A maker of small motors and sensors buys its magnets unmagnetized, because blanks are easier to handle and assemble. It already owns capacitor-discharge magnetizers, which deliver one strong current pulse, but it has nothing to turn that pulse into a field. It needs a magnetizing coil on its own wheeled stand. One operator rolls it to a cell, connects it, and loads and unloads disc blanks by hand while standing. It runs whole shifts indoors. Chilled water is available at every cell.

The pulse can kill, so live metal must be out of reach, and the magnetizer must be stopped if the coil overheats. The price is that of ordinary production equipment: sound work matters more than the last saving.

| Target or limit | Value |
|---|---|
| Yearly volume | 60 |
| Blank | disc 50 mm across, 20 mm high, magnetized along its axis |
| Field at the blank's centre | at least 3 T |
| Blank off the field's centre | at most 1 mm across, 2 mm along |
| Magnetizer | 20 mF at 800 V, one-way pulse every 20 s, at most 5 kA |
| Pulse cables | two of 25 mm², 8 to 10 mm thick, M10 lugs, from the rear |
| Interlock | 24 V loop, 6 mm cable, opens on overheating |
| Chilled water, if used | at most 25 °C and 3 bar, 10 mm hoses |
| Hottest point at full duty | 80 °C |
| Insulation, live to earthed metal | 2.6 kV for 60 s |
| Access to live parts, cables fitted | none for a 12 mm test finger |
| Loading height | 700 to 950 mm |
| Floor space, wheels in any position | 450 × 550 mm |
| Mass | at most 45 kg |
| Load anywhere on the top | 300 N |
| Tilt without falling | 10° in any direction |

## Design

**What the pulse asks for**

The bank holds ½ × 0.02 × 800² = 6.4 kJ. One pulse every 20 s makes 320 W of heat, nearly all of it in the coil. The coil must turn this bank into 3 T without passing 5 kA, and lose 320 W while staying below 80 °C.

An iron-cored magnet would need less current at low field. Iron saturates near 2 T, though, so the last tesla would still have to come from the winding, with heavy iron around it. I choose an air-cored solenoid with the blank in its bore.

**Bore and turns**

The blank needs a carrier with a wall around it, so the bore is 65 mm, in a glass-epoxy tube 70 mm outside. The winding is 100 mm long and 134 mm across: 96 turns of 5.6 × 5 mm enamelled copper strip in six layers.

- Inductance is about 0.5 mH. Without losses the peak would be 800 × √(0.02/0.0005) = 5.06 kA.
- The strip is 96 × π × 0.102 = 31 m long, about 19 mΩ. That brings the peak to 4.6 kA, and cables and eddy losses to an estimated 4.4 kA.
- The field is μ₀ × 96 × 4400 / √(0.100² + 0.102²) = 3.7 T.

Four layers of the same strip would draw about 7 kA, too much for the magnetizer. Eight would still give about 3.3 T, but with 11 kg of copper where six layers take 7.7 kg. An even number of layers also brings both ends out at the bottom, where the terminals are.

The inner layer sees about 157 A/mm² × 3.7 T × 0.0375 m = 22 MPa of hoop stress, which copper bears by itself: even soft, it yields only above 30 MPa, and a swing of ±11 MPa is far below its fatigue strength of about 70 MPa. The band over the winding therefore only has to lock and insulate it.

**Getting 320 W out**

The bare winding has about 0.063 m² of surface. Even with a fan, at 50 W/m²K, it would run 100 K above the air. Water has to do it. Hollow conductor would put the water joints at pulse voltage and the water through 31 m of passage. Instead, a separate square copper tube, 8 × 8 × 1 mm, winds 8.5 turns around the coil with its flat side on the band.

The band is 0.5 mm of polyimide film, glass tape and epoxy. All the heat crosses it under 0.029 m² of tube, which costs about 22 K at 0.25 W/m K, so it can't be much thicker. I estimate the hot spot at 45 K above the water. At 2 litres a minute the water warms by 2.3 K.

Each pulse induces about 800/96 = 8 V per turn in the tube, some 70 V end to end. Only the inlet port is earthed, and the hoses are plastic.

**No closed steel ring near the coil**

A conducting loop close around the axis would carry current against the field. The top plate and rear panel are therefore 8 mm phenolic laminate, while the front and side walls are steel. The 6 mm steel floor has an 80 mm eye under the bore and an 8 mm slit from there to its rear edge. It stands on laminate pads, and every earth point lies on one side of the slit. The slit also drains a leak.

**Casting the coil as one unit**

Winding, tube, ports and four threaded inserts are cast in alumina-filled epoxy, 176 × 164 × 131 mm. The block can be tested for voltage and pressure before it meets the box, and is screwed down from below. The 8 mm floor holes around M6 screws let the top plate centre the bore tube before tightening.

**Holding the blank in the middle**

An acetal support 64 mm across stands in the bore. Its nest puts the blank's middle 76 mm above the floor, level with the winding's. Two ears with finger holes lift it out. Each blank size needs its own support.

**Terminals at the rear**

The strip's own ends run to the terminals inside 1 mm insulation wraps, so there is no joint near the turns. Each is brazed under a silvered copper plate, 30 × 4 mm, on a laminate block. M10 bolts take the cable lugs from above, into nuts held in slots. A laminate clamp grips the three cables and closes the mouth of a 1.5 mm stainless cover. The cover is earthed by a flange on one side; its other leg stops 4 mm above the floor.

A thermal switch opening at 85 °C sits over the inner layers, in series with the interlock.

**A stand that is also a tray**

The frame is 30 × 30 × 3 mm steel angle, 360 × 460 mm, with 470 mm legs. Legs 100 mm longer would put the centre of gravity at about 650 mm and let the stand fall at 10.2°, hardly past the limit. These bring it down to about 570 mm, for 10.2° × 650/570 = 11.6°. The upper rails form a tray, so the box needs no fasteners: its weight holds it, and spigots on the front pads locate it. Square tube would need an added lip. A gate in the rear rail lets the cables out. The four bought swivel castors carry 50 kg each. One that takes the whole 300 N and half of the 35.5 kg carries about 48 kg. With the wheels turned inward, though, the corner of the top lies 47 mm outside their 246 mm track, and a lean there makes that 18 + 31 × 293/246 = 55 kg. That is too much: stronger castors must be chosen. Without brakes the stand could roll away under the operator's hands, and with only two, its free end could still swing, so all four castors have one. The pedals reach 69 mm from the swivel's axis, where the floor space allows 77 mm.

**Making 60 a year**

Nothing here pays for press tools or injection moulds.

- Angle is sawn from one section, coped, welded in a jig and painted.
- Floor, walls and cover are laser-cut; only the cover is bent.
- Laminate parts, except the turned pads, are routed, so inside corners get a radius.
- The tube is bent at one radius with straight tails.
- The resin is poured under vacuum into a take-apart mould with an open, level top.
- The support is turned, then drilled and milled.

Castors, hose fittings, inserts, thermal switch, terminal strip and screws are bought.

**Order of assembly**

1. Weld and paint the stand and the box; fit the castors' wheels; bond the pads; set the box in the tray.
2. Bond the cheeks to the bore tube, wind the strip, braze on the terminal plates, then band and wrap.
3. Braze the ports to the tube, solder an earth wire to the inlet port, fit the tube over the band, cast the coil, test it, and bed the switch.
4. Fit the terminal block, lower the coil, and start its screws.
5. Connect the earth wires and fittings; drop in the rear panel; fit hoses, interlock wires and top plate; tighten the coil.
6. Fit terminal bolts, cables, clamp and cover, then the support.

**Check against the brief**

| Target | Verdict |
|---|---|
| 60 a year | met by the processes chosen; not costed, so the price isn't shown and has to be worked out |
| Blank 50 × 20 mm | met: nest 50.5 mm |
| 3 T | 3.7 T calculated; to be tested |
| Centring | 0.5 + 0.25 = 0.75 mm of 1 mm across, nominally 0 of 2 mm along; the tolerances have still to be added up |
| 5 kA | 4.4 kA estimated; to be tested |
| Cables, interlock cable, hoses | met: M10 bolts; notches 7.5 mm deep for cables of 8 to 10 mm, 4.6 mm for 6 mm; 10 mm fittings for 10 bar, against 3 bar |
| Interlock opens on overheating | to be tested with the water off; the switch opens at 85 °C, just above the 80 °C allowed at full duty |
| 80 °C | 70 °C estimated with water at 25 °C; to be tested |
| 2.6 kV | to be tested on every cast coil, and again with terminals and cover fitted |
| Test finger | met: gaps at the cover at most 4 mm, floor slit 8 mm; the bore and its 20 mm vent lead to no live metal |
| Loading height | met: 730 mm, for 700 to 950 mm |
| Floor space | met: about 435 × 527 mm, of 450 × 550 mm, with castors and their pedals swung out |
| Mass | met: 34 to 35.5 kg estimated, of 45 kg, without the lid |
| 300 N on top | missed by the castors, with 55 kg on 50 kg at a corner; met by the plate: 9.1 MPa on average across it at the bore, 3 × 9.1 = 27 MPa at the hole's edge, against about 100 MPa; met for tipping: at the front edge, the worst, 15 N·m against about 40 N·m |
| Tilt of 10° | 11.6° estimated with castors turned inward, about 11.1° with a 2 kg lid; to be tested |

The tilt margin is thin, at 1.6°, and a 2 kg lid over the bore, high and well forward, takes back about 0.5°. The stand should be pushed by the legs and lifted over sills by two people. The welded tray frame remains a closed loop, farther from the coil, so its effect needs measuring. A failed coil is exchanged, not repaired. Screw heads bear directly on the laminate panels, which limits their torque to about 2 N·m. Only unmagnetized blanks may be loaded, since a reversed magnet would be thrown out. Someone will load one some day, and nothing holds it back: that need is missed. A latched plastic lid must close the bore, with a switch in the interlock loop; the blow it must take, and from that its thickness, hinge and latch, have still to be worked out, and it adds a move to every load. Whether the magnetizer rearms by itself each time the lid shuts, soon enough for a pulse every 20 s, must be checked.

The model that follows still lacks the lid and the stronger castors; please don't release it for production without them.

design.py (build123d, millimetres) builds the pieces and their assembly, and ends with product, the parts list, where each made piece names the folder of its shop programs. Its other words: bodies: what moves as one, the first standing still; joins: how the copies of a body hold; joints: a tree, each at 0 in the pose drawn; after: joints that move first; holds_by: the pair that keeps a setting, or hand, or load; loose: taken away before the rest moves; stops: copies that meet at the end of a range; rolls: how it runs on the floor; order: each copy with the way it comes from, and how far; show: about six seconds of the product at work; comes_out: pulls right out; along: threaded on before the wire is fixed; prop: only held or worked on; in_place: wound, tied or threaded where it sits; carries: the load of its use; yearly: how many are made in a year; spec: the ratings, loads, sizes and flows of such a product; harnesses: wires and cables with their ends, holds and runs, cut to length.

FILE: design.py
from build123d import *


# Castors: bought, with a 50 x 20 wheel; the races are drawn without their balls
CASTOR_H, WHEEL_D, WHEEL_W, RIM_D, HUB_W, AXLE_D, TRAIL = 75, 50, 20, 38, 25, 6, 25
CASTOR_PLATE, CASTOR_HOLES, CASTOR_HOLE_D, CASTOR_T = (50, 70), (34, 52), 8, 2
RACE_D, RACE_H, KINGPIN_D, SLEEVE_D, RIM_RIB = 42, 8, 8, 9, (21, 6)
CASTOR_INSET = (32, 36)
CASTOR_TURNS = (0, 20, 88, 200)
PEDAL_REACH, PEDAL_T = 68, 3  # keeps the brakes within the floor space, whichever way they point

# Stand; x = y = 0 is the axis of the coil
ANGLE, ANGLE_T = 30, 3
STAND_W, STAND_D, LEG_L, STAND_FRONT = 360, 460, 470, -110
STAND_REAR, STAND_MID = STAND_FRONT + STAND_D, STAND_FRONT + STAND_D / 2
SIDE_RAIL_L, COPE = STAND_D - 2 * ANGLE_T, ANGLE - ANGLE_T
ROOT_RELIEF = 4  # clears the root radius of the end rails and is filled by the weld
TRAY = CASTOR_H + ANGLE + LEG_L
GATE_TOP, GATE_BOTTOM, GATE_DEPTH, GATE_R = 215, 190, 19, 12  # lets the pulse cables over the rear rail

# Box; the heights that follow are above DECK, the top of its floor
BOX_W, BOX_D, BOX_H, BOX_FRONT = 340, 325, 135, -100
FLOOR_D, FLOOR_T, WALL_T, SETBACK, BOARD_T = 440, 6, 5, 5, 8
PAD_D, PAD_T, SPIGOT_D, SPIGOT_L, PAD_INSET = 40, 3, 16, 8, ANGLE + 8.5
CORNERS = [(-1, -1), (1, -1), (1, 1), (-1, 1)]
PADS = [(sx * (STAND_W / 2 - PAD_INSET), STAND_MID + sy * (STAND_D / 2 - PAD_INSET)) for sx, sy in CORNERS]
DECK = TRAY + ANGLE_T + PAD_T + FLOOR_T
BOX_REAR, INNER_W = BOX_FRONT + BOX_D, BOX_W - 2 * WALL_T
FLOOR_EYE, SLIT_W = 80, 8  # keep the floor from acting as a shorted turn
LUG_L, LUG_W, LUG_T = 30, 25, 8
SCREW_X, PANEL_SCREW_Z = (INNER_W - LUG_L) / 2, 56
TOP_SCREWS = [(x, y) for y in (BOX_FRONT + 22.5, BOX_REAR - 27) for x in (-SCREW_X, SCREW_X)]
PANEL_SCREWS = [(x, PANEL_SCREW_Z) for x in (-SCREW_X, SCREW_X)]
PANEL_W, PANEL_H, EDGE = INNER_W - 1, BOX_H - 0.5, 0.5
HOSE_D, HOSE_HOLE, HOSE_X, HOSE_Z = 10, 10.5, 110, 46
CLEAR = {4: 4.5, 6: 6.6, 8: 9, 10: 11}  # ISO 273 medium
PLAY, ROOM = 0.2, 1  # between machined faces; at wound and welded ones

# Coil
BORE, LINER_D = 65, 70
COIL_OD, COIL_H, COIL_Z = 134, 100, 26
TURNS, STRIP_W, STRIP_T = 96, 5.6, 5  # enamelled strip in six layers of sixteen, with glass cloth between
RMS_AMPS = 115
LEAD_X = 38
STRIP_ENDS = [(-LEAD_X, 50), (LEAD_X, 0)]  # where the strip leaves the outer and the inner layer
BAND_D, WRAP_T, WRAP_Y = COIL_OD + 1, 1, 66
CHEEK_T, NOTCH_R = 3, 4
CHEEK_NOTCH, CHEEK_NOTCHES = (22, 34), [(-42, 59), (LEAD_X, 0)]  # for the strip's ends below, and the thermal switch above
SEAT_Z, VENT_D = 8, 20  # the floor of the bore, and its hole for air and chips
LINER_L = BOX_H + BOARD_T - SEAT_Z
POT_W, POT_D, POT_R, POT_H = 176, 164, 80, COIL_Z + COIL_H + CHEEK_T + 2
COIL_SCREWS = [(x, y) for y in (-35, 60) for x in (-62, 62)]
INSERT_L, INSERT_DEPTH, COIL_HOLE = 17, 15, 8  # the wide holes let the top plate centre the coil
SWITCH, WELL, SWITCH_AT = (7, 15, 4), (8, 28, 4), (42, -5.5, COIL_Z + COIL_H + 1.5)  # over the hottest layers

# Work
BLANK_D, BLANK_H = 50, 20
SUPPORT_D, SUPPORT_H = BORE - ROOM, COIL_Z + (COIL_H - BLANK_H) / 2 - SEAT_Z  # centres the blank in the field
NEST_D, NEST_DEPTH, SUPPORT_L, LEAD_IN = BLANK_D + 0.5, 10, LINER_L - 15, 2
EAR_W, EAR_GAP, FINGER_D = 32, NEST_D + 2 * LEAD_IN, 20
FINGER_Z = SUPPORT_L - EAR_W / 2

# Cooling: the tube lies on the band, and at 320 W the inner layer runs 45 K above the water
TUBE_W, TUBE_WALL, TUBE_PITCH, TUBE_TURNS = 8, 1, 10.2, 8.5
TUBE_R, TUBE_RISE = (BAND_D + PLAY + TUBE_W) / 2, TUBE_PITCH * TUBE_TURNS
TUBE_Z = COIL_Z + TUBE_W / 2
PORTS = [(-TUBE_R, TUBE_Z), (TUBE_R, TUBE_Z + TUBE_RISE)]
PORT_AF, PORT_L, PORT_Y, PORT_DEPTH, SOCKET_W, SOCKET_L = 22, 28, POT_D / 2 + 12, 16, 8.1, 8
G_D, G_PITCH, G_CORE, G_DEPTH = 13.16, 1.337, 11.8, 13  # G1/4, ISO 228
TAIL = PORT_Y - PORT_L + SOCKET_L
FITTING_H, HOSE_STOP = 24, 3  # push-in fitting for a tube of 10

# Terminals
COVER_W, COVER_L, COVER_H, COVER_T, COVER_R = 174, 124, 50, 1.5, 1.5
FLANGE_W, FLANGE_L, COVER_LIFT = 14, 104, 4
TERMINALS, COVER_IN = BOX_REAR + ROOM, COVER_W - 2 * COVER_T
BLOCK_W, BLOCK_L, BLOCK_T = COVER_IN - 2 * PLAY, 90, 25
CLAMP_W, CLAMP_T, CLAMP_H = COVER_IN - 2 * ROOM, 20, COVER_H - COVER_T - BLOCK_T - 2 * ROOM
LEAD_W, LEAD_T, LEAD_L, LAP = 30, 4, 42, 18
LEAD_Z = BLOCK_T - LEAD_T
LEAD_Y, LEAD_SCREW_Y, POST_Y, CLAMP_Y = 3, 11, 32, BLOCK_L - CLAMP_T / 2  # from the front of the block
LEAD_SCREWS = (-10.5, 10.5)
BAR_SCREWS = [(x + dx, LEAD_SCREW_Y) for x in (-LEAD_X, LEAD_X) for dx in LEAD_SCREWS]
GROOVE, SLOT_W = (LEAD_W + 0.5, 2 * (LEAD_Y + LEAD_L + 6), 5.5), 11
NUT_SLOT, NUT_SLOT_Y, NUT_DEPTH = (16.2, 46, 5.5), 44, 8.6  # holds an M10 nut, ISO 4032, which slides out behind the lead
TIP_D, TIP_Z = 12, 8  # room for the bolt's tip, with laminate left over the floor
INTERLOCK, INTERLOCK_HOLE_Z = (76, 48), 36  # terminals of the thermal switch
POLE, POLE_PITCH, POLE_Z, POLE_WEB = (7, 16.5, 6.4), 8, 3.4, 2.5
CABLE_NOTCHES = [(-LEAD_X, 12, 7.5), (LEAD_X, 12, 7.5), (INTERLOCK[0], 9, 4.6)]  # place, width, depth: squeeze pulse cables of 8 to 10 and an interlock cable of 6
BLOCK_SCREWS = [(x, 12) for x in (-76, 76)]
CLAMP_SCREWS, CLAMP_BORE, CLAMP_SINK = [(x, CLAMP_Y) for x in (-60, 60)], 13, 10  # pass through the block into the floor
FLANGE_SCREWS = [(-COVER_W / 2 - 7.5, y) for y in (30, 80)]
COVER_SCREWS, COVER_SCREW_Z = (30, 65), BLOCK_T / 2
BUSH_D, BUSH_L, BUSH_PILOT, TAPPING_PILOT, BLIND = 6.5, 8, 6, 1.8, 11
EARTH_IN, EARTH_COOLER, EARTH_LINK, EARTH_STAND = (-18, 328), (-110, 160), (-60, 200), (-60, 332)  # all on one side of the slit
RING_T, SERRATED_T, WASHER_T, NUT_H = 1.2, 0.7, 1.6, 5.2  # M6: cable lug, DIN 6798, ISO 7089 and 4032
FLOOR_TAPS = {6: [EARTH_IN, EARTH_COOLER, EARTH_LINK, *[(x, TERMINALS + y) for x, y in BLOCK_SCREWS + CLAMP_SCREWS]],
              4: [(x, TERMINALS + y) for x, y in FLANGE_SCREWS]}

BASE = (Align.CENTER, Align.CENTER, Align.MIN)
HANG = (Align.CENTER, Align.CENTER, Align.MAX)
FOOT = (Align.CENTER, Align.MIN)
SIDES = (-1, 1)


def angle_bar(plane, length):
    with BuildPart() as bar:
        with BuildSketch(plane):
            Rectangle(ANGLE, ANGLE_T, align=Align.MIN)
            Rectangle(ANGLE_T, ANGLE, align=Align.MIN)
        extrude(amount=length)
    return bar.part


def ring(outside, inside, height):
    with BuildPart() as part:
        Cylinder(outside / 2, height, align=BASE)
        Hole(inside / 2)
    return part.part


def make_end_rail():
    return angle_bar(Plane.YZ.offset(-STAND_W / 2), STAND_W)


def gate():
    sill = ANGLE - GATE_DEPTH
    with BuildSketch() as notch:
        Polygon((-GATE_TOP / 2, ANGLE), (-GATE_BOTTOM / 2, sill), (GATE_BOTTOM / 2, sill), (GATE_TOP / 2, ANGLE), align=None)
        fillet(notch.vertices().group_by(Axis.Y)[0], GATE_R)
    return notch.sketch


def make_rear_rail():
    with BuildPart() as rail:
        add(make_end_rail())
        with BuildSketch(Plane.XZ):
            add(gate())
        extrude(amount=-ANGLE_T, mode=Mode.SUBTRACT)
        with Locations((-EARTH_STAND[0], STAND_REAR - EARTH_STAND[1])):
            Hole(6 / 2)  # M6
    return rail.part


def make_side_rail():
    with BuildPart() as rail:
        add(angle_bar(Plane.YZ.offset(-SIDE_RAIL_L / 2), SIDE_RAIL_L))
        with GridLocations(SIDE_RAIL_L - COPE, 0, 2, 1):  # coped over the end rails
            Box(COPE, 2 * ANGLE, ANGLE_T, align=BASE, mode=Mode.SUBTRACT)
        across = rail.edges().filter_by(Axis.Y).group_by(Axis.X)
        chamfer((across[0] + across[-1]).group_by(Axis.Z)[0], ROOT_RELIEF)
    return rail.part


def make_leg():
    return angle_bar(Plane.XY, LEG_L)


def make_floor():
    with BuildPart() as floor:
        with BuildSketch():
            with Locations((0, BOX_FRONT)):
                Rectangle(BOX_W, FLOOR_D, align=FOOT)
            Circle(FLOOR_EYE / 2, mode=Mode.SUBTRACT)
            Rectangle(SLIT_W, FLOOR_D, align=FOOT, mode=Mode.SUBTRACT)
        extrude(amount=FLOOR_T)
        with Locations(PADS[:2]):
            Hole((SPIGOT_D + ROOM) / 2)
        with Locations(COIL_SCREWS):
            Hole(COIL_HOLE / 2)
        for size, places in FLOOR_TAPS.items():
            with Locations(places):
                Hole(size / 2)
    return floor.part


def make_tray_pad():  # keeps the tray from bridging the floor's slit; the front two point up and locate the box
    with BuildPart() as pad:
        Cylinder(PAD_D / 2, PAD_T, align=BASE)
        Cylinder(SPIGOT_D / 2, SPIGOT_L, align=HANG)
        chamfer(pad.edges().group_by(Axis.Z)[0], LEAD_IN)
    return pad.part


def wall(length):
    with BuildPart() as plate:
        with BuildSketch():
            Rectangle(length, BOX_H, align=FOOT)
        extrude(amount=WALL_T)
    return plate.part


def make_front_wall():
    return wall(INNER_W)


def make_side_wall():
    return wall(BOX_D)


def make_lug():
    with BuildPart() as lug:
        Box(LUG_L, LUG_W, LUG_T, align=HANG)
        Hole(8 / 2)  # M8, tapped after welding
    return lug.part


def make_top_plate():
    with BuildPart() as plate:
        with BuildSketch(), Locations((0, BOX_FRONT)):
            Rectangle(BOX_W, BOX_D, align=FOOT)
        extrude(amount=BOARD_T)
        chamfer(plate.edges().group_by(Axis.Z)[-1], EDGE)
        Hole((LINER_D + PLAY) / 2)
        with Locations(TOP_SCREWS):
            Hole(CLEAR[8] / 2)
    return plate.part


def make_rear_panel():
    with BuildPart() as panel:
        with BuildSketch():
            Rectangle(PANEL_W, PANEL_H, align=FOOT)
            with GridLocations(2 * LEAD_X, 0, 2, 1):  # drops over the strip's wrapped ends
                RectangleRounded(SLOT_W + 2 * ROOM, 2 * BLOCK_T, NOTCH_R, mode=Mode.SUBTRACT)
        extrude(amount=BOARD_T)
        with Locations(*PANEL_SCREWS, (INTERLOCK[0], INTERLOCK_HOLE_Z)):
            Hole(CLEAR[8] / 2)
        with Locations((-HOSE_X, HOSE_Z), (HOSE_X, HOSE_Z)):
            Hole(HOSE_HOLE / 2)
    return panel.part


def make_liner():
    return ring(LINER_D, BORE, LINER_L)


def make_cheek():
    with BuildPart() as cheek:
        with BuildSketch():
            Circle(COIL_OD / 2)
            Circle((LINER_D + PLAY) / 2, mode=Mode.SUBTRACT)
            with Locations(CHEEK_NOTCHES):
                RectangleRounded(*CHEEK_NOTCH, NOTCH_R, mode=Mode.SUBTRACT)
        extrude(amount=CHEEK_T)
    return cheek.part


def make_winding():  # wound on the liner; the strip's own ends drop through the lower cheek and run on to the terminals
    level = LEAD_Z - STRIP_T / 2 - COIL_Z
    with BuildPart() as winding:
        add(ring(COIL_OD, LINER_D, COIL_H))
        for x, y in STRIP_ENDS:
            with BuildLine():
                bend = TangentArc((x, y, 0), (x, y - level, level), tangent=(0, 0, -1))
                Line(bend @ 1, (x, TERMINALS + LEAD_Y + LAP, level))
            with BuildSketch(), Locations((x, y)):
                Rectangle(STRIP_W, STRIP_T)
            sweep()
    return winding.part


def make_hoop_band():
    return ring(BAND_D, COIL_OD, COIL_H)


def make_lead_wrap():  # insulates an end of the strip from inside the resin to its terminal
    with BuildPart() as wrap:
        with BuildSketch():
            RectangleRounded(STRIP_W + 2 * WRAP_T, STRIP_T + 2 * WRAP_T, WRAP_T)
            Rectangle(STRIP_W, STRIP_T, mode=Mode.SUBTRACT)
        extrude(amount=TERMINALS + LEAD_Y - WRAP_Y)
    return wrap.part


def make_lead():  # the strip's end is brazed under its front
    with BuildPart() as lead:
        with BuildSketch(), Locations((0, LEAD_Y)):
            Rectangle(LEAD_W, LEAD_L, align=FOOT)
        extrude(amount=LEAD_T)
        with Locations([(x, LEAD_SCREW_Y) for x in LEAD_SCREWS]):
            Hole(CLEAR[4] / 2)
        with Locations((0, POST_Y)):
            Hole(CLEAR[10] / 2)
    return lead.part


def cooling_path(section):
    with BuildPart() as tube:
        with BuildSketch(Plane.XZ), Locations((-TUBE_R, 0)):
            add(section)
        sweep(path=Edge.make_helix(TUBE_PITCH, TUBE_RISE, TUBE_R).rotate(Axis.Z, 180), is_frenet=True)
        with BuildSketch(Plane.XZ), Locations((-TUBE_R, 0), (TUBE_R, TUBE_RISE)):
            add(section)
        extrude(amount=-TAIL)
    return tube.part


def make_cooling_tube():  # square, so that it lies flat on the band
    with BuildSketch() as section:
        Rectangle(TUBE_W, TUBE_W)
        Rectangle(TUBE_W - 2 * TUBE_WALL, TUBE_W - 2 * TUBE_WALL, mode=Mode.SUBTRACT)
    return cooling_path(section.sketch)


def port_body():
    with BuildPart() as body:
        with BuildSketch():
            RegularPolygon(PORT_AF / 2, 6, major_radius=False)
        extrude(amount=-PORT_L)
    return body.part


def make_water_port():  # its hexagon is keyed in the resin
    with BuildPart() as port:
        add(port_body())
        Hole(G_D / 2, PORT_DEPTH)
        Box(SOCKET_W, SOCKET_W, PORT_L, align=HANG, mode=Mode.SUBTRACT)
    return port.part


def cast_in():
    """What stands in the potting mould, with its bores plugged and the tube's glue line."""
    return [Pos(0, 0, SEAT_Z) * rod(LINER_D, LINER_L), Pos(0, 0, COIL_Z) * (make_winding() + make_hoop_band()),
            *[at * make_cheek() for at in CHEEKS], *[at * make_lead_wrap() for at in WRAPS], *[at * port_body() for at in PORT_SEATS],
            *[Pos(x, y) * insert_body() for x, y in COIL_SCREWS], Pos(0, 0, TUBE_Z) * cooling_path(Rectangle(TUBE_W + 2 * PLAY, TUBE_W))]


def make_potting():  # alumina-filled class F epoxy, 1.2 W/mK; the coil is cast and tested as a unit, then screwed into the box
    inserts = cast_in()
    with BuildPart() as resin:
        with BuildSketch() as outline:
            Rectangle(POT_W, POT_D)
            fillet(outline.vertices().group_by(Axis.Y)[0], POT_R)
        extrude(amount=POT_H)
        with Locations((0, 0, POT_H)):
            CounterBoreHole(VENT_D / 2, LINER_D / 2, POT_H - SEAT_Z)
        with Locations(CHEEKS):  # the cheeks' glue lines
            Cylinder((LINER_D + PLAY) / 2, CHEEK_T, align=BASE, mode=Mode.SUBTRACT)
        with Locations((SWITCH_AT[0], 0, SWITCH_AT[2])):
            Box(*WELL, align=BASE, mode=Mode.SUBTRACT)
        for insert in inserts:
            add(insert, mode=Mode.SUBTRACT)
    return resin.part


def make_work_support():  # a nest for the blank, lifted out by thumb and finger in its two ears
    rim = SUPPORT_H + NEST_DEPTH
    with BuildPart() as support:
        Cylinder(SUPPORT_D / 2, SUPPORT_L, align=BASE)
        chamfer(support.edges().filter_by(GeomType.CIRCLE), LEAD_IN)
        with Locations((0, 0, rim)):
            Cylinder(EAR_GAP / 2, SUPPORT_L, align=BASE, mode=Mode.SUBTRACT)
            Cone(NEST_D / 2, EAR_GAP / 2, LEAD_IN, align=HANG, mode=Mode.SUBTRACT)
            Hole(NEST_D / 2, NEST_DEPTH)
            with GridLocations(0, SUPPORT_D + EAR_W, 1, 2):
                Box(SUPPORT_D, SUPPORT_D, SUPPORT_L, align=BASE, mode=Mode.SUBTRACT)
        with Locations(Location((0, 0, FINGER_Z), (0, 90, 0))):
            Hole(FINGER_D / 2)
    return support.part


def make_terminal_block():
    with BuildPart() as block:
        with BuildSketch():
            Rectangle(BLOCK_W, BLOCK_L, align=FOOT)
        extrude(amount=BLOCK_T)
        with BuildSketch(Plane.XY.offset(LEAD_Z)), GridLocations(2 * LEAD_X, 0, 2, 1):
            RectangleRounded(*GROOVE)
        extrude(amount=LEAD_T, mode=Mode.SUBTRACT)
        with BuildSketch(Plane.XY.offset(LEAD_Z - NUT_DEPTH)), GridLocations(2 * LEAD_X, 0, 2, 1):
            Rectangle(SLOT_W, POST_Y, align=FOOT)
            with Locations((0, NUT_SLOT_Y)):
                RectangleRounded(*NUT_SLOT)
        extrude(amount=NUT_DEPTH + LEAD_T, mode=Mode.SUBTRACT)
        with Locations([(s * LEAD_X, POST_Y, BLOCK_T) for s in SIDES]):
            Hole(TIP_D / 2, BLOCK_T - TIP_Z)
        with Locations([(x, y, LEAD_Z) for x, y in BAR_SCREWS]):
            Hole(4 / 2, BLIND)  # M4
        with Locations([Location((BLOCK_W / 2, y, COVER_SCREW_Z), (0, 90, 0)) for y in COVER_SCREWS]):
            Hole(BUSH_PILOT / 2, BLIND)
        with Locations((*INTERLOCK, BLOCK_T)):
            Hole(TAPPING_PILOT / 2, BLIND)
        with Locations(BLOCK_SCREWS + CLAMP_SCREWS):
            Hole(CLEAR[6] / 2)
    return block.part


def make_cable_clamp():  # also shuts the cover's mouth
    with BuildPart() as clamp:
        with BuildSketch():
            Rectangle(CLAMP_W, CLAMP_H, align=FOOT)
            for x, width, depth in CABLE_NOTCHES:
                with Locations((x, 0)):
                    SlotOverall(2 * depth, width, rotation=90, mode=Mode.SUBTRACT)
        extrude(amount=CLAMP_T)
        with Locations([Location((x, CLAMP_H, CLAMP_T / 2), (-90, 0, 0)) for x, _ in CLAMP_SCREWS]):
            CounterBoreHole(CLEAR[6] / 2, CLAMP_BORE / 2, CLAMP_SINK)
    return clamp.part


def make_terminal_cover():  # earthed by its flange; the other leg stays clear of the floor, so that it doesn't bridge the slit
    with BuildPart() as cover:
        with BuildSketch(Plane.XZ):
            RectangleRounded(COVER_W, 2 * COVER_H, COVER_R + COVER_T)
            RectangleRounded(COVER_IN, 2 * (COVER_H - COVER_T), COVER_R, mode=Mode.SUBTRACT)
        extrude(amount=-COVER_L)
        split(bisect_by=Plane.XY.offset(COVER_LIFT))
        with BuildSketch(Plane.XZ.offset(-COVER_L / 2)) as flange:
            with Locations((-COVER_IN / 2, 0)):
                Rectangle(FLANGE_W + COVER_T, COVER_T, align=(Align.MAX, Align.MIN))
                Rectangle(COVER_T, COVER_LIFT, align=(Align.MAX, Align.MIN))
            fillet(flange.vertices().group_by(Axis.Y)[1].sort_by(Axis.X)[-1], COVER_R)
            fillet(flange.vertices().group_by(Axis.Y)[0].sort_by(Axis.X)[-1], COVER_R + COVER_T)
        extrude(amount=FLANGE_L / 2, both=True)
        with Locations([(x, y, COVER_T) for x, y in FLANGE_SCREWS]):
            Hole(CLEAR[4] / 2, COVER_T)
        with Locations([Location((COVER_W / 2, y, COVER_SCREW_Z), (0, 90, 0)) for y in COVER_SCREWS]):
            Hole(CLEAR[4] / 2, COVER_T)
    return cover.part


# Bought parts
def make_castor_plate():
    with BuildPart() as plate:
        with BuildSketch():
            RectangleRounded(*CASTOR_PLATE, 4)
        extrude(amount=-CASTOR_T)
        with GridLocations(*CASTOR_HOLES, 2, 2):
            Hole(CASTOR_HOLE_D / 2)
        Cylinder(RACE_D / 2, CASTOR_T + RACE_H / 2 - PLAY, align=HANG)  # upper ball race
        Torus(RACE_D / 2 - 4, 1.5, mode=Mode.SUBTRACT)
        grip = 2 * CASTOR_T + RACE_H + PLAY
        Cylinder(KINGPIN_D / 2, grip, align=HANG)
        with Locations((0, 0, -grip)):
            Cylinder(KINGPIN_D / 2 + 2, 2, align=HANG)
    return plate.part


def make_castor_fork():
    crown, axle = -CASTOR_T - RACE_H, (-TRAIL, WHEEL_D / 2 - CASTOR_H)
    with BuildPart() as fork:
        with BuildSketch(Plane.YZ), Locations((0, crown - CASTOR_H)):
            RectangleRounded(HUB_W + 2 * CASTOR_T, 2 * CASTOR_H, 5)
            RectangleRounded(HUB_W, 2 * (CASTOR_H - CASTOR_T), 3, mode=Mode.SUBTRACT)
        extrude(amount=WHEEL_D, both=True)
        with BuildSketch(Plane.XZ) as side:
            nose = axle[1] - 10
            Polygon((RACE_D / 2, crown), (-RACE_D / 2, crown), (-TRAIL - 13, nose), (-TRAIL + 6, nose), (RACE_D / 2, crown - RACE_H), align=None)
            fillet(side.vertices().group_by(Axis.Y)[0], 9)
        extrude(amount=HUB_W, both=True, mode=Mode.INTERSECT)
        with BuildSketch(Plane.XZ), Locations((-PEDAL_REACH, crown - 8)):  # brake pedal, released; its shoe and spring are not drawn
            Rectangle(PEDAL_REACH - 12, PEDAL_T, align=Align.MIN)
        extrude(amount=(HUB_W + CASTOR_T) / 2, both=True)
        with Locations((0, 0, crown)):  # lower ball race
            Cylinder(RACE_D / 2, RACE_H / 2, align=BASE)
        Hole((KINGPIN_D + PLAY) / 2)
        with Locations(Location((axle[0], 0, axle[1]), (90, 0, 0))):
            Hole((AXLE_D + PLAY) / 2)
    return fork.part


def make_castor_wheel():
    with BuildPart() as wheel:
        Cylinder(RIM_D / 2, WHEEL_W - 1)
        Cylinder(*RIM_RIB)  # keys the tread
        Cylinder(AXLE_D + 1, HUB_W - 2 * PLAY)
        Hole((SLEEVE_D + PLAY) / 2)
    return wheel.part


def make_castor_tyre():
    with BuildPart() as tyre:
        Cylinder(WHEEL_D / 2, WHEEL_W)
        fillet(tyre.edges().filter_by(GeomType.CIRCLE), 5)
        Hole(RIM_D / 2)
        Cylinder(*RIM_RIB, mode=Mode.SUBTRACT)
    return tyre.part


def make_hose_fitting():
    with BuildPart() as fitting:
        with BuildSketch():
            RegularPolygon(17 / 2, 6, major_radius=False)
        extrude(amount=5.5)
        Cylinder(16.8 / 2, FITTING_H - 3, align=BASE)
        Cylinder(HOSE_D / 2 + 2, FITTING_H, align=BASE)  # release collar
        Cylinder(G_D / 2, 7, align=HANG)
        with Locations((0, 0, FITTING_H)):
            CounterBoreHole(7.5 / 2, (HOSE_D + PLAY) / 2, FITTING_H - HOSE_STOP)
    return fitting.part


def insert_body():
    with BuildPart() as body:
        add(hexagon(6, INSERT_L))
        with Locations((0, 0, INSERT_L / 2)):  # the groove anchors it in the resin
            add(ring(12, 8.5, 3), mode=Mode.SUBTRACT)
    return body.part


def make_coil_insert():
    with BuildPart() as insert:
        add(insert_body())
        Hole(6 / 2, INSERT_DEPTH)
    return insert.part


def make_thermal_switch():
    with BuildPart() as switch:
        Box(*SWITCH, align=BASE)
        fillet(switch.edges().filter_by(Axis.Y), 1)
    return switch.part


def make_terminal_strip():  # its brass tubes and their screws are not drawn
    with BuildPart() as strip:
        Box(POLE_PITCH, 5, POLE_WEB, align=BASE)
        with GridLocations(POLE_PITCH, 0, 2, 1):
            Box(*POLE, align=BASE)
        with GridLocations(POLE_PITCH, POLE_PITCH, 2, 2):
            add(ring(6, 4.5, 13))
        Hole(2.7 / 2)
    return strip.part


def make_button_screw(d, length):
    head, key = {2.2: (4, 1.3), 4: (7.6, 2.5), 6: (10.5, 4), 8: (14, 5)}[d]
    height = 0.55 * d
    with BuildPart() as screw:
        with BuildSketch(Plane.XZ):
            with BuildLine():
                side = Polyline((0.35 * d, height), (0, height), (0, -length), (d / 2, -length), (d / 2, 0), (head / 2, 0), (head / 2, 0.15 * height))
                RadiusArc(side @ 0, side @ 1, 0.6 * head)
            make_face()
        revolve()
        with BuildSketch(Plane.XY.offset(height)):
            RegularPolygon(key / 2, 6, major_radius=False)
        extrude(amount=-0.6 * height, mode=Mode.SUBTRACT)
    return screw.part


def hexagon(d, height):
    with BuildPart() as prism:
        with BuildSketch():
            RegularPolygon({6: 10, 10: 16}[d] / 2, 6, major_radius=False)
        extrude(amount=height)
    return prism.part


def make_bolt(d, length, head):
    with BuildPart() as bolt:
        add(hexagon(d, head))
        Cylinder(d / 2, length, align=HANG)
    return bolt.part


def make_nut(d, height):
    with BuildPart() as nut:
        add(hexagon(d, height))
        Hole(d / 2)
    return nut.part


def rod(d, length):
    with BuildPart() as part:
        Cylinder(d / 2, length, align=BASE)
    return part.part


CHEEKS = [Pos(0, 0, z) for z in (COIL_Z - CHEEK_T, COIL_Z + COIL_H)]
WRAPS = [Location((s * LEAD_X, WRAP_Y, LEAD_Z - STRIP_T / 2), (-90, 0, 0)) for s in SIDES]
PORT_SEATS = [Location((x, PORT_Y, z), (-90, 0, 0)) for x, z in PORTS]
SWIVELS = [Pos(sx * (STAND_W / 2 - CASTOR_INSET[0]), STAND_MID + sy * (STAND_D / 2 - CASTOR_INSET[1]), CASTOR_H) for sx, sy in CORNERS]
FORKS = [at * Rot(0, 0, turn) for at, turn in zip(SWIVELS, CASTOR_TURNS)]
AXLES = [at * Pos(-TRAIL, 0, WHEEL_D / 2 - CASTOR_H) * Rot(90, 0, 0) for at in FORKS]

if __name__ == "__main__":
    deck, terminals = Pos(0, 0, DECK), Pos(0, TERMINALS, DECK)
    upright, rearward, flip = Rot(90, 0, 0), Rot(-90, 0, 0), Rot(180, 0, 0)
    lugs = [deck * Pos(x, y, BOX_H) for x, y in TOP_SCREWS] + [deck * Pos(x, BOX_REAR - BOARD_T, z) * rearward for x, z in PANEL_SCREWS]
    ports = [deck * at for at in PORT_SEATS]
    posts = [terminals * Pos(s * LEAD_X, POST_Y, BLOCK_T) * Rot(0, 0, 90) for s in SIDES]
    block_seats = [terminals * Pos(x, y, BLOCK_T) for x, y in BLOCK_SCREWS] + [terminals * Pos(x, y, BLOCK_T + CLAMP_H - CLAMP_SINK) for x, y in CLAMP_SCREWS]
    cover_seats = [terminals * Pos(COVER_W / 2, y, COVER_SCREW_Z) * Rot(0, 90, 0) for y in COVER_SCREWS] + [terminals * Pos(x, y, COVER_T) for x, y in FLANGE_SCREWS]
    earth_seats = [Pos(*EARTH_IN, DECK), Pos(*EARTH_COOLER, DECK), Pos(*EARTH_LINK, DECK - FLOOR_T) * flip, Pos(*EARTH_STAND, TRAY) * flip]
    earth_lugs = [at * Pos(0, 0, SERRATED_T + lug) for at, lug in zip(earth_seats, (0, RING_T, RING_T, RING_T))]
    assembly = Compound(children=[
        Pos(0, STAND_FRONT, CASTOR_H) * make_end_rail(),  # End rail-1
        Pos(0, STAND_REAR, CASTOR_H) * Rot(0, 0, 180) * make_end_rail(),  # End rail-2
        Pos(0, STAND_FRONT, TRAY) * make_end_rail(),  # End rail-3
        Pos(0, STAND_REAR, TRAY) * Rot(0, 0, 180) * make_rear_rail(),  # Rear rail-1
        *[Pos(s * STAND_W / 2, STAND_MID, z) * Rot(0, 0, s * 90) * make_side_rail() for z in (CASTOR_H, TRAY) for s in SIDES],  # Side rail
        *[Pos(sx * STAND_W / 2, STAND_MID + sy * STAND_D / 2, CASTOR_H + ANGLE) * Rot(0, 0, 90 * i) * make_leg() for i, (sx, sy) in enumerate(CORNERS)],  # Leg
        *[at * make_castor_plate() for at in SWIVELS],  # Castor plate
        *[at * make_castor_fork() for at in FORKS],  # Castor fork
        *[at * flip * Pos(0, 0, HUB_W / 2 + CASTOR_T) * make_bolt(AXLE_D, 35, 4) for at in AXLES],  # Castor axle
        *[at * Pos(0, 0, HUB_W / 2 + CASTOR_T) * make_nut(AXLE_D, NUT_H) for at in AXLES],  # Castor nut
        *[at * Pos(0, 0, -HUB_W / 2) * ring(SLEEVE_D, AXLE_D + PLAY, HUB_W) for at in AXLES],  # Castor sleeve
        *[at * make_castor_wheel() for at in AXLES],  # Castor wheel
        *[at * make_castor_tyre() for at in AXLES],  # Castor tyre
        deck * Pos(0, 0, -FLOOR_T) * make_floor(),  # Floor-1
        deck * Pos(0, BOX_FRONT + SETBACK + WALL_T) * upright * make_front_wall(),  # Front wall-1
        *[deck * Pos(s * INNER_W / 2, BOX_FRONT + BOX_D / 2) * Rot(0, 0, s * 90) * upright * make_side_wall() for s in SIDES],  # Side wall
        *[at * make_lug() for at in lugs],  # Lug
        *[Pos(x, y, TRAY + ANGLE_T) * (Pos(0, 0, PAD_T) * flip if y < 0 else Pos()) * make_tray_pad() for x, y in PADS],  # Tray pad
        deck * Pos(0, 0, SEAT_Z) * make_liner(),  # Liner-1
        *[deck * at * make_cheek() for at in CHEEKS],  # Cheek
        deck * Pos(0, 0, COIL_Z) * make_winding(),  # Winding-1
        deck * Pos(0, 0, COIL_Z) * make_hoop_band(),  # Hoop band-1
        *[terminals * Pos(s * LEAD_X, 0, LEAD_Z) * make_lead() for s in SIDES],  # Lead
        *[deck * at * make_lead_wrap() for at in WRAPS],  # Lead wrap
        deck * Pos(0, 0, TUBE_Z) * make_cooling_tube(),  # Cooling tube-1
        *[at * make_water_port() for at in ports],  # Water port
        *[at * make_hose_fitting() for at in ports],  # Hose fitting
        deck * make_potting(),  # Potting-1
        *[deck * Pos(x, y) * make_coil_insert() for x, y in COIL_SCREWS],  # Coil insert
        *[deck * Pos(x, y, -FLOOR_T) * flip * ring(18, 6.4, WASHER_T) for x, y in COIL_SCREWS],  # Coil washer
        *[deck * Pos(x, y, -FLOOR_T - WASHER_T) * flip * make_button_screw(6, 20) for x, y in COIL_SCREWS],  # Coil screw
        deck * Pos(*SWITCH_AT) * make_thermal_switch(),  # Thermal switch-1
        deck * Pos(0, 0, BOX_H) * make_top_plate(),  # Top plate-1
        deck * Pos(0, BOX_REAR) * upright * make_rear_panel(),  # Rear panel-1
        *[at * Pos(0, 0, BOARD_T) * make_button_screw(8, 16) for at in lugs],  # Panel screw
        terminals * make_terminal_block(),  # Terminal block-1
        *[at * ring(12, 6.4, WASHER_T) for at in block_seats],  # Block washer
        *[at * Pos(0, 0, WASHER_T) * make_button_screw(6, 35) for at in block_seats[:2]],  # Block screw
        *[at * Pos(0, 0, WASHER_T) * make_button_screw(6, 45) for at in block_seats[2:]],  # Clamp screw
        *[terminals * Pos(x, y, BLOCK_T) * make_button_screw(4, 12) for x, y in BAR_SCREWS],  # Bar screw
        *[at * Pos(0, 0, 4.2) * make_bolt(10, 20, 6.4) for at in posts],  # Terminal bolt
        *[at * ring(20, 10.5, 2) for at in posts],  # Terminal washer
        *[at * Pos(0, 0, 2) * ring(18.1, 10.2, 2.2) for at in posts],  # Lock washer
        *[at * Pos(0, 0, -LEAD_T) * flip * make_nut(10, 8.4) for at in posts],  # Terminal nut
        terminals * Pos(*INTERLOCK, BLOCK_T) * make_terminal_strip(),  # Terminal strip-1
        terminals * Pos(*INTERLOCK, BLOCK_T + POLE[2]) * make_button_screw(2.2, 13),  # Strip screw-1
        terminals * Pos(0, BLOCK_L, BLOCK_T) * upright * make_cable_clamp(),  # Cable clamp-1
        terminals * make_terminal_cover(),  # Terminal cover-1
        *[at * make_button_screw(4, 8) for at in cover_seats],  # Cover screw
        *[at * Pos(0, 0, -COVER_T - PLAY - BUSH_L) * ring(BUSH_D, 4, BUSH_L) for at in cover_seats[:2]],  # Cover insert
        *[at * ring(11, 6.4, SERRATED_T) for at in earth_seats],  # Earth washer
        *[at * ring(12, 6.4, WASHER_T) for at in earth_lugs],  # Lug washer
        *[at * Pos(0, 0, WASHER_T) * make_bolt(6, 10, 4) for at in earth_lugs[:3]],  # Earth bolt
        earth_lugs[3] * Pos(0, 0, WASHER_T) * make_button_screw(6, 8),  # Earth screw-1
        deck * Pos(0, 0, SEAT_Z) * make_work_support(),  # Work support-1
        deck * Pos(0, 0, SEAT_Z + SUPPORT_H) * rod(BLANK_D, BLANK_H),  # Magnet blank-1
    ])


def made(name, material, finish, **more):
    return {name: {"folder": name.lower().replace(" ", "_"), "material": material, "finish": finish, **more}}


def copies(name, last, first=1):
    return [f"{name}-{i}" for i in range(first, last + 1)]


def castor(number, *parts):
    return [f"Castor {part}-{number}" for part in parts]


def put(names, way, travel=40):
    return {"put": [names] if isinstance(names, str) else names, "from": way, "travel": travel}


def thread(d, pitch, top, bottom, male=False):
    return [{"male": male, "d": d, "pitch": pitch, "from": [0, 0, top], "to": [0, 0, bottom]}]


def hose(name, number, inside, outside, way):
    (x, z), side = PORTS[number - 1], SIDES[number - 1]
    *way, end = [Vector(0, BOX_REAR, DECK) + point for point in way]
    return {"name": name, "after": "Rear panel-1",
            "ends": {"coil": {"on": f"Hose fitting-{number}", "by": "fitting", "at": [x, PORT_Y + HOSE_STOP, DECK + z], "out": BACK},
                     "chiller": {"by": "open", "at": end, "out": (way[-1] - end).normalized()}},
            "holds": {"panel": {"by": "glue", "on": "Rear panel-1", "at": [side * HOSE_X, BOX_REAR - BOARD_T / 2, DECK + HOSE_Z], "along": BACK}},  # a bead of silicone
            "runs": [["coil", inside, "panel", outside, *way, "chiller"]],
            "cables": [{"kind": "clear PU hose", "d": HOSE_D, "from": "coil", "to": "chiller"}]}


def earth_wire(name, length, floor, other, kind="flex"):
    return {"name": name, "after": floor["on"], "ends": {"floor": floor, "other": other}, "runs": [["floor", length, "other"]],
            "wires": [["PE", "floor.1", "other.1", f"6 mm2 {kind} green-yellow"]]}


def ring_lug(screw, place, z, out, axis):
    return {"on": screw, "by": "ring M6", "at": [*place, z], "out": out, "row": axis}


UP, DOWN, FRONT, BACK, RIGHT = [0, 0, 1], [0, 0, -1], [0, -1, 0], [0, 1, 0], [1, 0, 0]
STEEL = ("mild steel S235", "black paint")  # threads, earth seats and the pads' seats stay bare
PHENOLIC = ("phenolic laminate", "#ee8410 plastic")
CASTOR = "swivel castor with foot brake, top plate 70 x 50, 50 x 20 polyurethane, 50 kg"
FOUR = (1, 2, 3, 4)
LOW_CORNERS = [("End rail-1", "Side rail-1"), ("End rail-1", "Side rail-2"), ("End rail-2", "Side rail-2"), ("End rail-2", "Side rail-1")]
TOP_CORNERS = [("End rail-3", "Side rail-3"), ("End rail-3", "Side rail-4"), ("Rear rail-1", "Side rail-4"), ("Rear rail-1", "Side rail-3")]

product = {
    "name": "Magnetizing coil fixture on stand",
    "yearly": 60,
    "pieces": {
        **made("End rail", *STEEL), **made("Rear rail", *STEEL), **made("Side rail", *STEEL), **made("Leg", *STEEL),
        **made("Floor", *STEEL), **made("Front wall", *STEEL), **made("Side wall", *STEEL), **made("Lug", *STEEL),
        **made("Top plate", *PHENOLIC), **made("Rear panel", *PHENOLIC), **made("Tray pad", *PHENOLIC),
        **made("Terminal block", *PHENOLIC), **made("Cable clamp", *PHENOLIC),
        **made("Liner", "filament-wound GRP", "white plastic"),
        **made("Cheek", "G10 laminate", "#b9c78f plastic"),
        **made("Winding", "copper winding", "copper"),
        **made("Hoop band", "insulation winding", "#d9d2a8 plastic"),
        **made("Lead wrap", "insulation winding", "#d9d2a8 plastic"),
        **made("Lead", "copper ETP", "silver"),
        **made("Cooling tube", "copper", "copper"),
        **made("Water port", "brass CW617N", "brass", threads=thread(G_D, G_PITCH, 0, -G_DEPTH)),
        **made("Potting", "cast epoxy", "#3a2a20 plastic"),
        **made("Terminal cover", "stainless steel 304", "stainless steel"),
        **made("Work support", "acetal (POM)", "white plastic"),
        "Castor plate": {"bought": CASTOR, "material": "mild steel S235", "finish": "blackened steel", "grams": 86},
        "Castor fork": {"bought": CASTOR, "material": "mild steel S235", "finish": "blackened steel", "grams": 115},
        "Castor axle": {"bought": CASTOR, "material": "zinc steel", "finish": "zinc steel", "grams": 10, "threads": thread(AXLE_D, 1, -27, -35, male=True)},
        "Castor nut": {"bought": CASTOR, "material": "zinc steel", "finish": "zinc steel", "grams": 2, "threads": thread(AXLE_D, 1, NUT_H, 0)},
        "Castor sleeve": {"bought": CASTOR, "material": "zinc steel", "finish": "zinc steel", "grams": 6},
        "Castor wheel": {"bought": CASTOR, "material": "PA6", "finish": "white plastic", "grams": 20},
        "Castor tyre": {"bought": CASTOR, "material": "rubber PU", "finish": "black rubber", "grams": 20},
        "Hose fitting": {"bought": "push-in fitting G1/4, 10 mm tube, straight, 10 bar", "material": "brass", "finish": "nickel", "grams": 29,
                         "threads": thread(G_D, G_PITCH, 0, -7, male=True)},
        "Thermal switch": {"bought": "thermal protector KSD9700, 85 C, opens when hot, 250 V 5 A, insulated case, with leads",
                           "material": "PBT-GF30", "finish": "white plastic", "grams": 2},
        "Terminal strip": {"bought": "terminal strip, 2 poles, 2.5 mm2, 450 V, 24 A", "material": "PA6", "finish": "white plastic", "grams": 4},
        "Strip screw": {"bought": "TAPPING 2.2x13"},
        "Coil insert": {"bought": "cast-in blind threaded insert M6, hexagon 10 x 17", "material": "brass", "finish": "brass", "grams": 8,
                        "threads": thread(6, 1, INSERT_DEPTH, 0)},
        "Cover insert": {"bought": "self-tapping threaded insert M4, 6.5 x 8", "material": "brass", "finish": "brass", "grams": 1,
                         "threads": thread(4, 0.7, BUSH_L, 0) + thread(BUSH_D, -0.75, BUSH_L, 0, male=True)},
        "Coil screw": {"bought": "ISO7380 M6x20", "finish": "stainless steel"},
        "Coil washer": {"bought": "large washer ISO7093 M6, 18 x 1.6", "material": "stainless steel 304", "finish": "stainless steel", "grams": 3},
        "Panel screw": {"bought": "ISO7380 M8x16", "finish": "stainless steel"},
        "Block screw": {"bought": "ISO7380 M6x35", "finish": "stainless steel"},
        "Clamp screw": {"bought": "ISO7380 M6x45", "finish": "stainless steel"},
        "Block washer": {"bought": "ISO7089 M6", "finish": "stainless steel"},
        "Bar screw": {"bought": "ISO7380 M4x12", "finish": "stainless steel"},
        "Cover screw": {"bought": "ISO7380 M4x8", "finish": "stainless steel"},
        "Terminal bolt": {"bought": "ISO4017 M10x20", "finish": "brass"},
        "Terminal washer": {"bought": "ISO7089 M10", "finish": "brass"},
        "Lock washer": {"bought": "spring lock washer M10, DIN 127 B, 10.2 x 18.1 x 2.2", "material": "spring steel", "finish": "zinc steel", "grams": 3},
        "Terminal nut": {"bought": "ISO4032 M10", "finish": "brass"},
        "Earth bolt": {"bought": "ISO4017 M6x10"},
        "Earth screw": {"bought": "ISO7380 M6x8"},
        "Earth washer": {"bought": "serrated lock washer M6, DIN 6798 A, 6.4 x 11 x 0.7", "material": "spring steel", "finish": "zinc steel", "grams": 0.4},
        "Lug washer": {"bought": "ISO7089 M6"},
        "Magnet blank": {"bought": f"MAGNET {BLANK_D}x{BLANK_H}", "prop": True},
    },
    "bodies": {
        "frame": [],
        **{f"fork {i}": castor(i, "fork", "axle", "nut", "sleeve") for i in FOUR},
        **{f"wheel {i}": castor(i, "wheel", "tyre") for i in FOUR},
        "support": ["Work support-1"],
        "blank": ["Magnet blank-1"],
    },
    "joins": [
        # MIG welds, their beads not drawn; those on the legs also catch the top side rails, those in the box stop short of the rear panel
        *[[*rails, "weld"] for rails in LOW_CORNERS + TOP_CORNERS],
        *[[f"Leg-{i}", rail, "weld"] for i, low, top in zip(FOUR, LOW_CORNERS, TOP_CORNERS) for rail in (*low, top[0])],
        *[[f"Castor plate-{i}", rail, "weld"] for i, low in zip(FOUR, LOW_CORNERS) for rail in low],
        ["Front wall-1", "Floor-1", "weld"],
        *[[side, other, "weld"] for side in copies("Side wall", 2) for other in ("Floor-1", "Front wall-1")],
        *[[lug, f"Side wall-{i % 2 + 1}", "weld"] for i, lug in enumerate(copies("Lug", 6))],
        # Silver-brazed by torch before any resin goes on, the leads well clear of the turns
        *[[lead, "Winding-1", "solder"] for lead in copies("Lead", 2)],
        *[[port, "Cooling tube-1", "solder"] for port in copies("Water port", 2)],
        # Epoxy
        *[[cheek, "Liner-1", "glue"] for cheek in copies("Cheek", 2)],
        *[[piece, "Winding-1", "glue"] for piece in ("Liner-1", "Hoop band-1", *copies("Lead wrap", 2))],
        ["Cooling tube-1", "Hoop band-1", "glue"],
        *[[f"Tray pad-{i}", rail, "glue"] for i, rails in zip(FOUR, TOP_CORNERS) for rail in rails],
        *[["Potting-1", piece, "overmould"] for piece in ("Liner-1", "Hoop band-1", "Cooling tube-1", *copies("Water port", 2), *copies("Coil insert", 4))],
        # Heat-conducting silicone, so that it can be renewed
        ["Thermal switch-1", "Potting-1", "glue"],
        # The box's weight keeps it in the tray
        *[["Floor-1", pad, "rests"] for pad in copies("Tray pad", 4)],
    ],
    "joints": [
        *[{"name": f"swivel {i}", "type": "hinge", "on": "frame", "moves": f"fork {i}", "at": at.position, "axis": UP} for i, at in zip(FOUR, SWIVELS)],
        *[{"name": f"wheel {i}", "type": "hinge", "on": f"fork {i}", "moves": f"wheel {i}", "at": at.position, "axis": at.z_axis.direction} for i, at in zip(FOUR, AXLES)],
        {"name": "lift", "type": "slide", "on": "frame", "moves": "support", "at": [0, 0, DECK + SEAT_Z], "axis": UP, "range": [0, 140], "comes_out": True, "holds_by": "hand"},
        {"name": "load", "type": "slide", "on": "support", "moves": "blank", "at": [0, 0, DECK + SEAT_Z + SUPPORT_H], "axis": UP, "range": [0, 140], "loose": True},
    ],
    "stops": [{"joint": "lift", "at": 0, "between": ["Work support-1", "Potting-1"]}],
    "order": [
        {"put": copies("End rail", 2)}, put(copies("Side rail", 2), UP), put(copies("Leg", 4), UP),
        put(["End rail-3", "Rear rail-1"], UP), put(copies("Side rail", 4, 3), UP),
        # The wheels are out while the castors are welded on and the stand is painted
        *[put(castor(i, *parts), DOWN) for parts in (("plate", "fork"), ("sleeve", "wheel", "tyre")) for i in FOUR],
        *[put(f"Castor {part}-{i}", s * at.z_axis.direction) for part, s in (("axle", -1), ("nut", 1)) for i, at in zip(FOUR, AXLES)],
        {"group": "box", "steps": [
            {"put": ["Floor-1"]}, put(copies("Side wall", 2), UP), put("Front wall-1", UP, 150), put(copies("Lug", 6), UP, 100)]},
        put(copies("Tray pad", 4), UP), put("@box", UP),  # the floor's holes place the front pads while their glue sets
        {"group": "cooler", "steps": [{"put": ["Cooling tube-1"]}, put(copies("Water port", 2), BACK)]},
        # A mandrel in the liner, with a collar behind each cheek, takes the winding tension
        {"group": "coil", "steps": [
            {"put": ["Liner-1"]}, put("Cheek-1", DOWN), put("Cheek-2", UP), {"put": ["Winding-1"], "in_place": "wound"}, put(copies("Lead", 2), UP),
            {"put": ["Hoop band-1", *copies("Lead wrap", 2)], "in_place": "wound"}, put("@cooler", UP, 130),
            put(copies("Coil insert", 4), DOWN), {"put": ["Potting-1"], "in_place": "poured"}, put("Thermal switch-1", UP)]},
        # Screws without lock washers get thread locker; those of the coil and the block are tightened once the top plate is on
        put("Terminal block-1", UP), put(copies("Block washer", 2), UP), put(copies("Block screw", 2), UP), put(copies("Cover insert", 2), RIGHT, 15),
        put("Terminal strip-1", UP), put("Strip screw-1", UP), put(copies("Terminal nut", 2), UP),
        put("@coil", UP, 150), put(copies("Coil washer", 4), DOWN), put(copies("Coil screw", 4), DOWN), put(copies("Bar screw", 4), UP),
        *[put(copies(name, 2), UP) for name in ("Earth washer", "Lug washer", "Earth bolt")],
        put(copies("Earth washer", 4, 3), DOWN), put(copies("Lug washer", 4, 3), DOWN), put(["Earth bolt-3", "Earth screw-1"], DOWN),
        put(copies("Hose fitting", 2), BACK, 20), put("Rear panel-1", UP, 150), put(copies("Panel screw", 6, 5), BACK),
        put("Top plate-1", UP), put(copies("Panel screw", 4), UP),
        # In use the lugs of the magnetizer's cables lie between lead and washer, and the cables under the clamp
        *[put(copies(name, 2), UP) for name in ("Terminal washer", "Lock washer", "Terminal bolt")],
        put("Cable clamp-1", UP), put(copies("Block washer", 4, 3), UP), put(copies("Clamp screw", 2), UP, 60),
        put("Terminal cover-1", UP, 60), put(copies("Cover screw", 2), RIGHT, 15), put(copies("Cover screw", 4, 3), UP, 15),
        put("Work support-1", UP, 150), put("Magnet blank-1", UP, 100),
    ],
    "harnesses": [
        hose("Water in", 1, 135, 345, [(-100, 100, 43), (-55, 170, 34), (35, 205, 24), (90, 207, 20)]),
        hose("Water out", 2, 162, 187, [(123, 110, 41), (124, 180, 30)]),
        # Soldered to the port before the coil is cast, so it goes through the cure
        earth_wire("Cooler earth", 120, ring_lug("Earth bolt-2", EARTH_COOLER, DECK, FRONT, UP),
                   {"on": "Water port-1", "by": "solder", "at": [-TUBE_R, PORT_Y - 5, DECK + TUBE_Z + PORT_AF / 2], "out": UP, "after": "Water port-1"}, "silicone"),
        earth_wire("Stand earth", 112, ring_lug("Earth bolt-3", EARTH_LINK, DECK - FLOOR_T, BACK, DOWN), ring_lug("Earth screw-1", EARTH_STAND, TRAY, FRONT, DOWN)),
        # In series with the magnetizer's 24 V interlock, so that a hot coil can't be fired
        {"name": "Interlock", "after": "Rear panel-1",
         "ends": {"switch": {"on": "Thermal switch-1", "by": "lead", "at": Vector(SWITCH_AT) + (0, SWITCH[1] / 2, DECK + SWITCH[2] / 2), "out": BACK, "row": RIGHT, "pitch": 2.5},
                  "strip": {"on": "Terminal strip-1", "by": "ferrule", "at": Vector(INTERLOCK) + (0, TERMINALS - POLE[1] / 2, DECK + BLOCK_T + POLE_Z),
                            "out": FRONT, "row": RIGHT, "pitch": POLE_PITCH}},
         "holds": {"dab": {"by": "glue", "on": "Potting-1", "at": [SWITCH_AT[0], POT_D / 2 - 10, DECK + POT_H + 1.5], "along": BACK}},
         "runs": [["switch", 72, "dab", 235, [INTERLOCK[0], BOX_REAR - BOARD_T / 2, DECK + INTERLOCK_HOLE_Z], "strip"]],
         "wires": [[f"INTERLOCK{i}", f"switch.{i}", f"strip.{i}", "0.5 mm2 PTFE white", 0.1] for i in (1, 2)]},
    ],
    "rolls": {"along": RIGHT, "wheels": [[f"wheel {i}", f"Castor tyre-{i}"] for i in FOUR]},  # any way, once the castors trail
    "show": [
        {"move": {f"swivel {i}": (180 - turn) % 360 - 180 for i, turn in zip(FOUR, CASTOR_TURNS)}, "seconds": 1},
        {"move": {"roll": 150}, "seconds": 1.5},
        *[{"move": move, "seconds": 1} for move in ({"lift": 100}, {"load": 80}, {"load": 0}, {"lift": 0})],
    ],
    "carries": [{"on": ["Top plate-1"], "newtons": 300}],
    "spec": {
        # The bank's charging voltage, and the mean power of three pulses a minute
        "volts": 800, "watts": 320, "size": [None, STAND_D, DECK + BOX_H + BOARD_T], "grams": 34000,
        "flows": [{"of": "water", "bar": 3, "bore": TUBE_W - 2 * TUBE_WALL,
                   **{end: [x, PORT_Y + FITTING_H - 2, DECK + z] for end, (x, z) in zip(("in", "out"), PORTS)}}],
        "mates": [["Water port-1", "G1/4 port"], ["Hose fitting-1", "push-in 10"], ["Terminal bolt-1", "M10"]],
    },
}
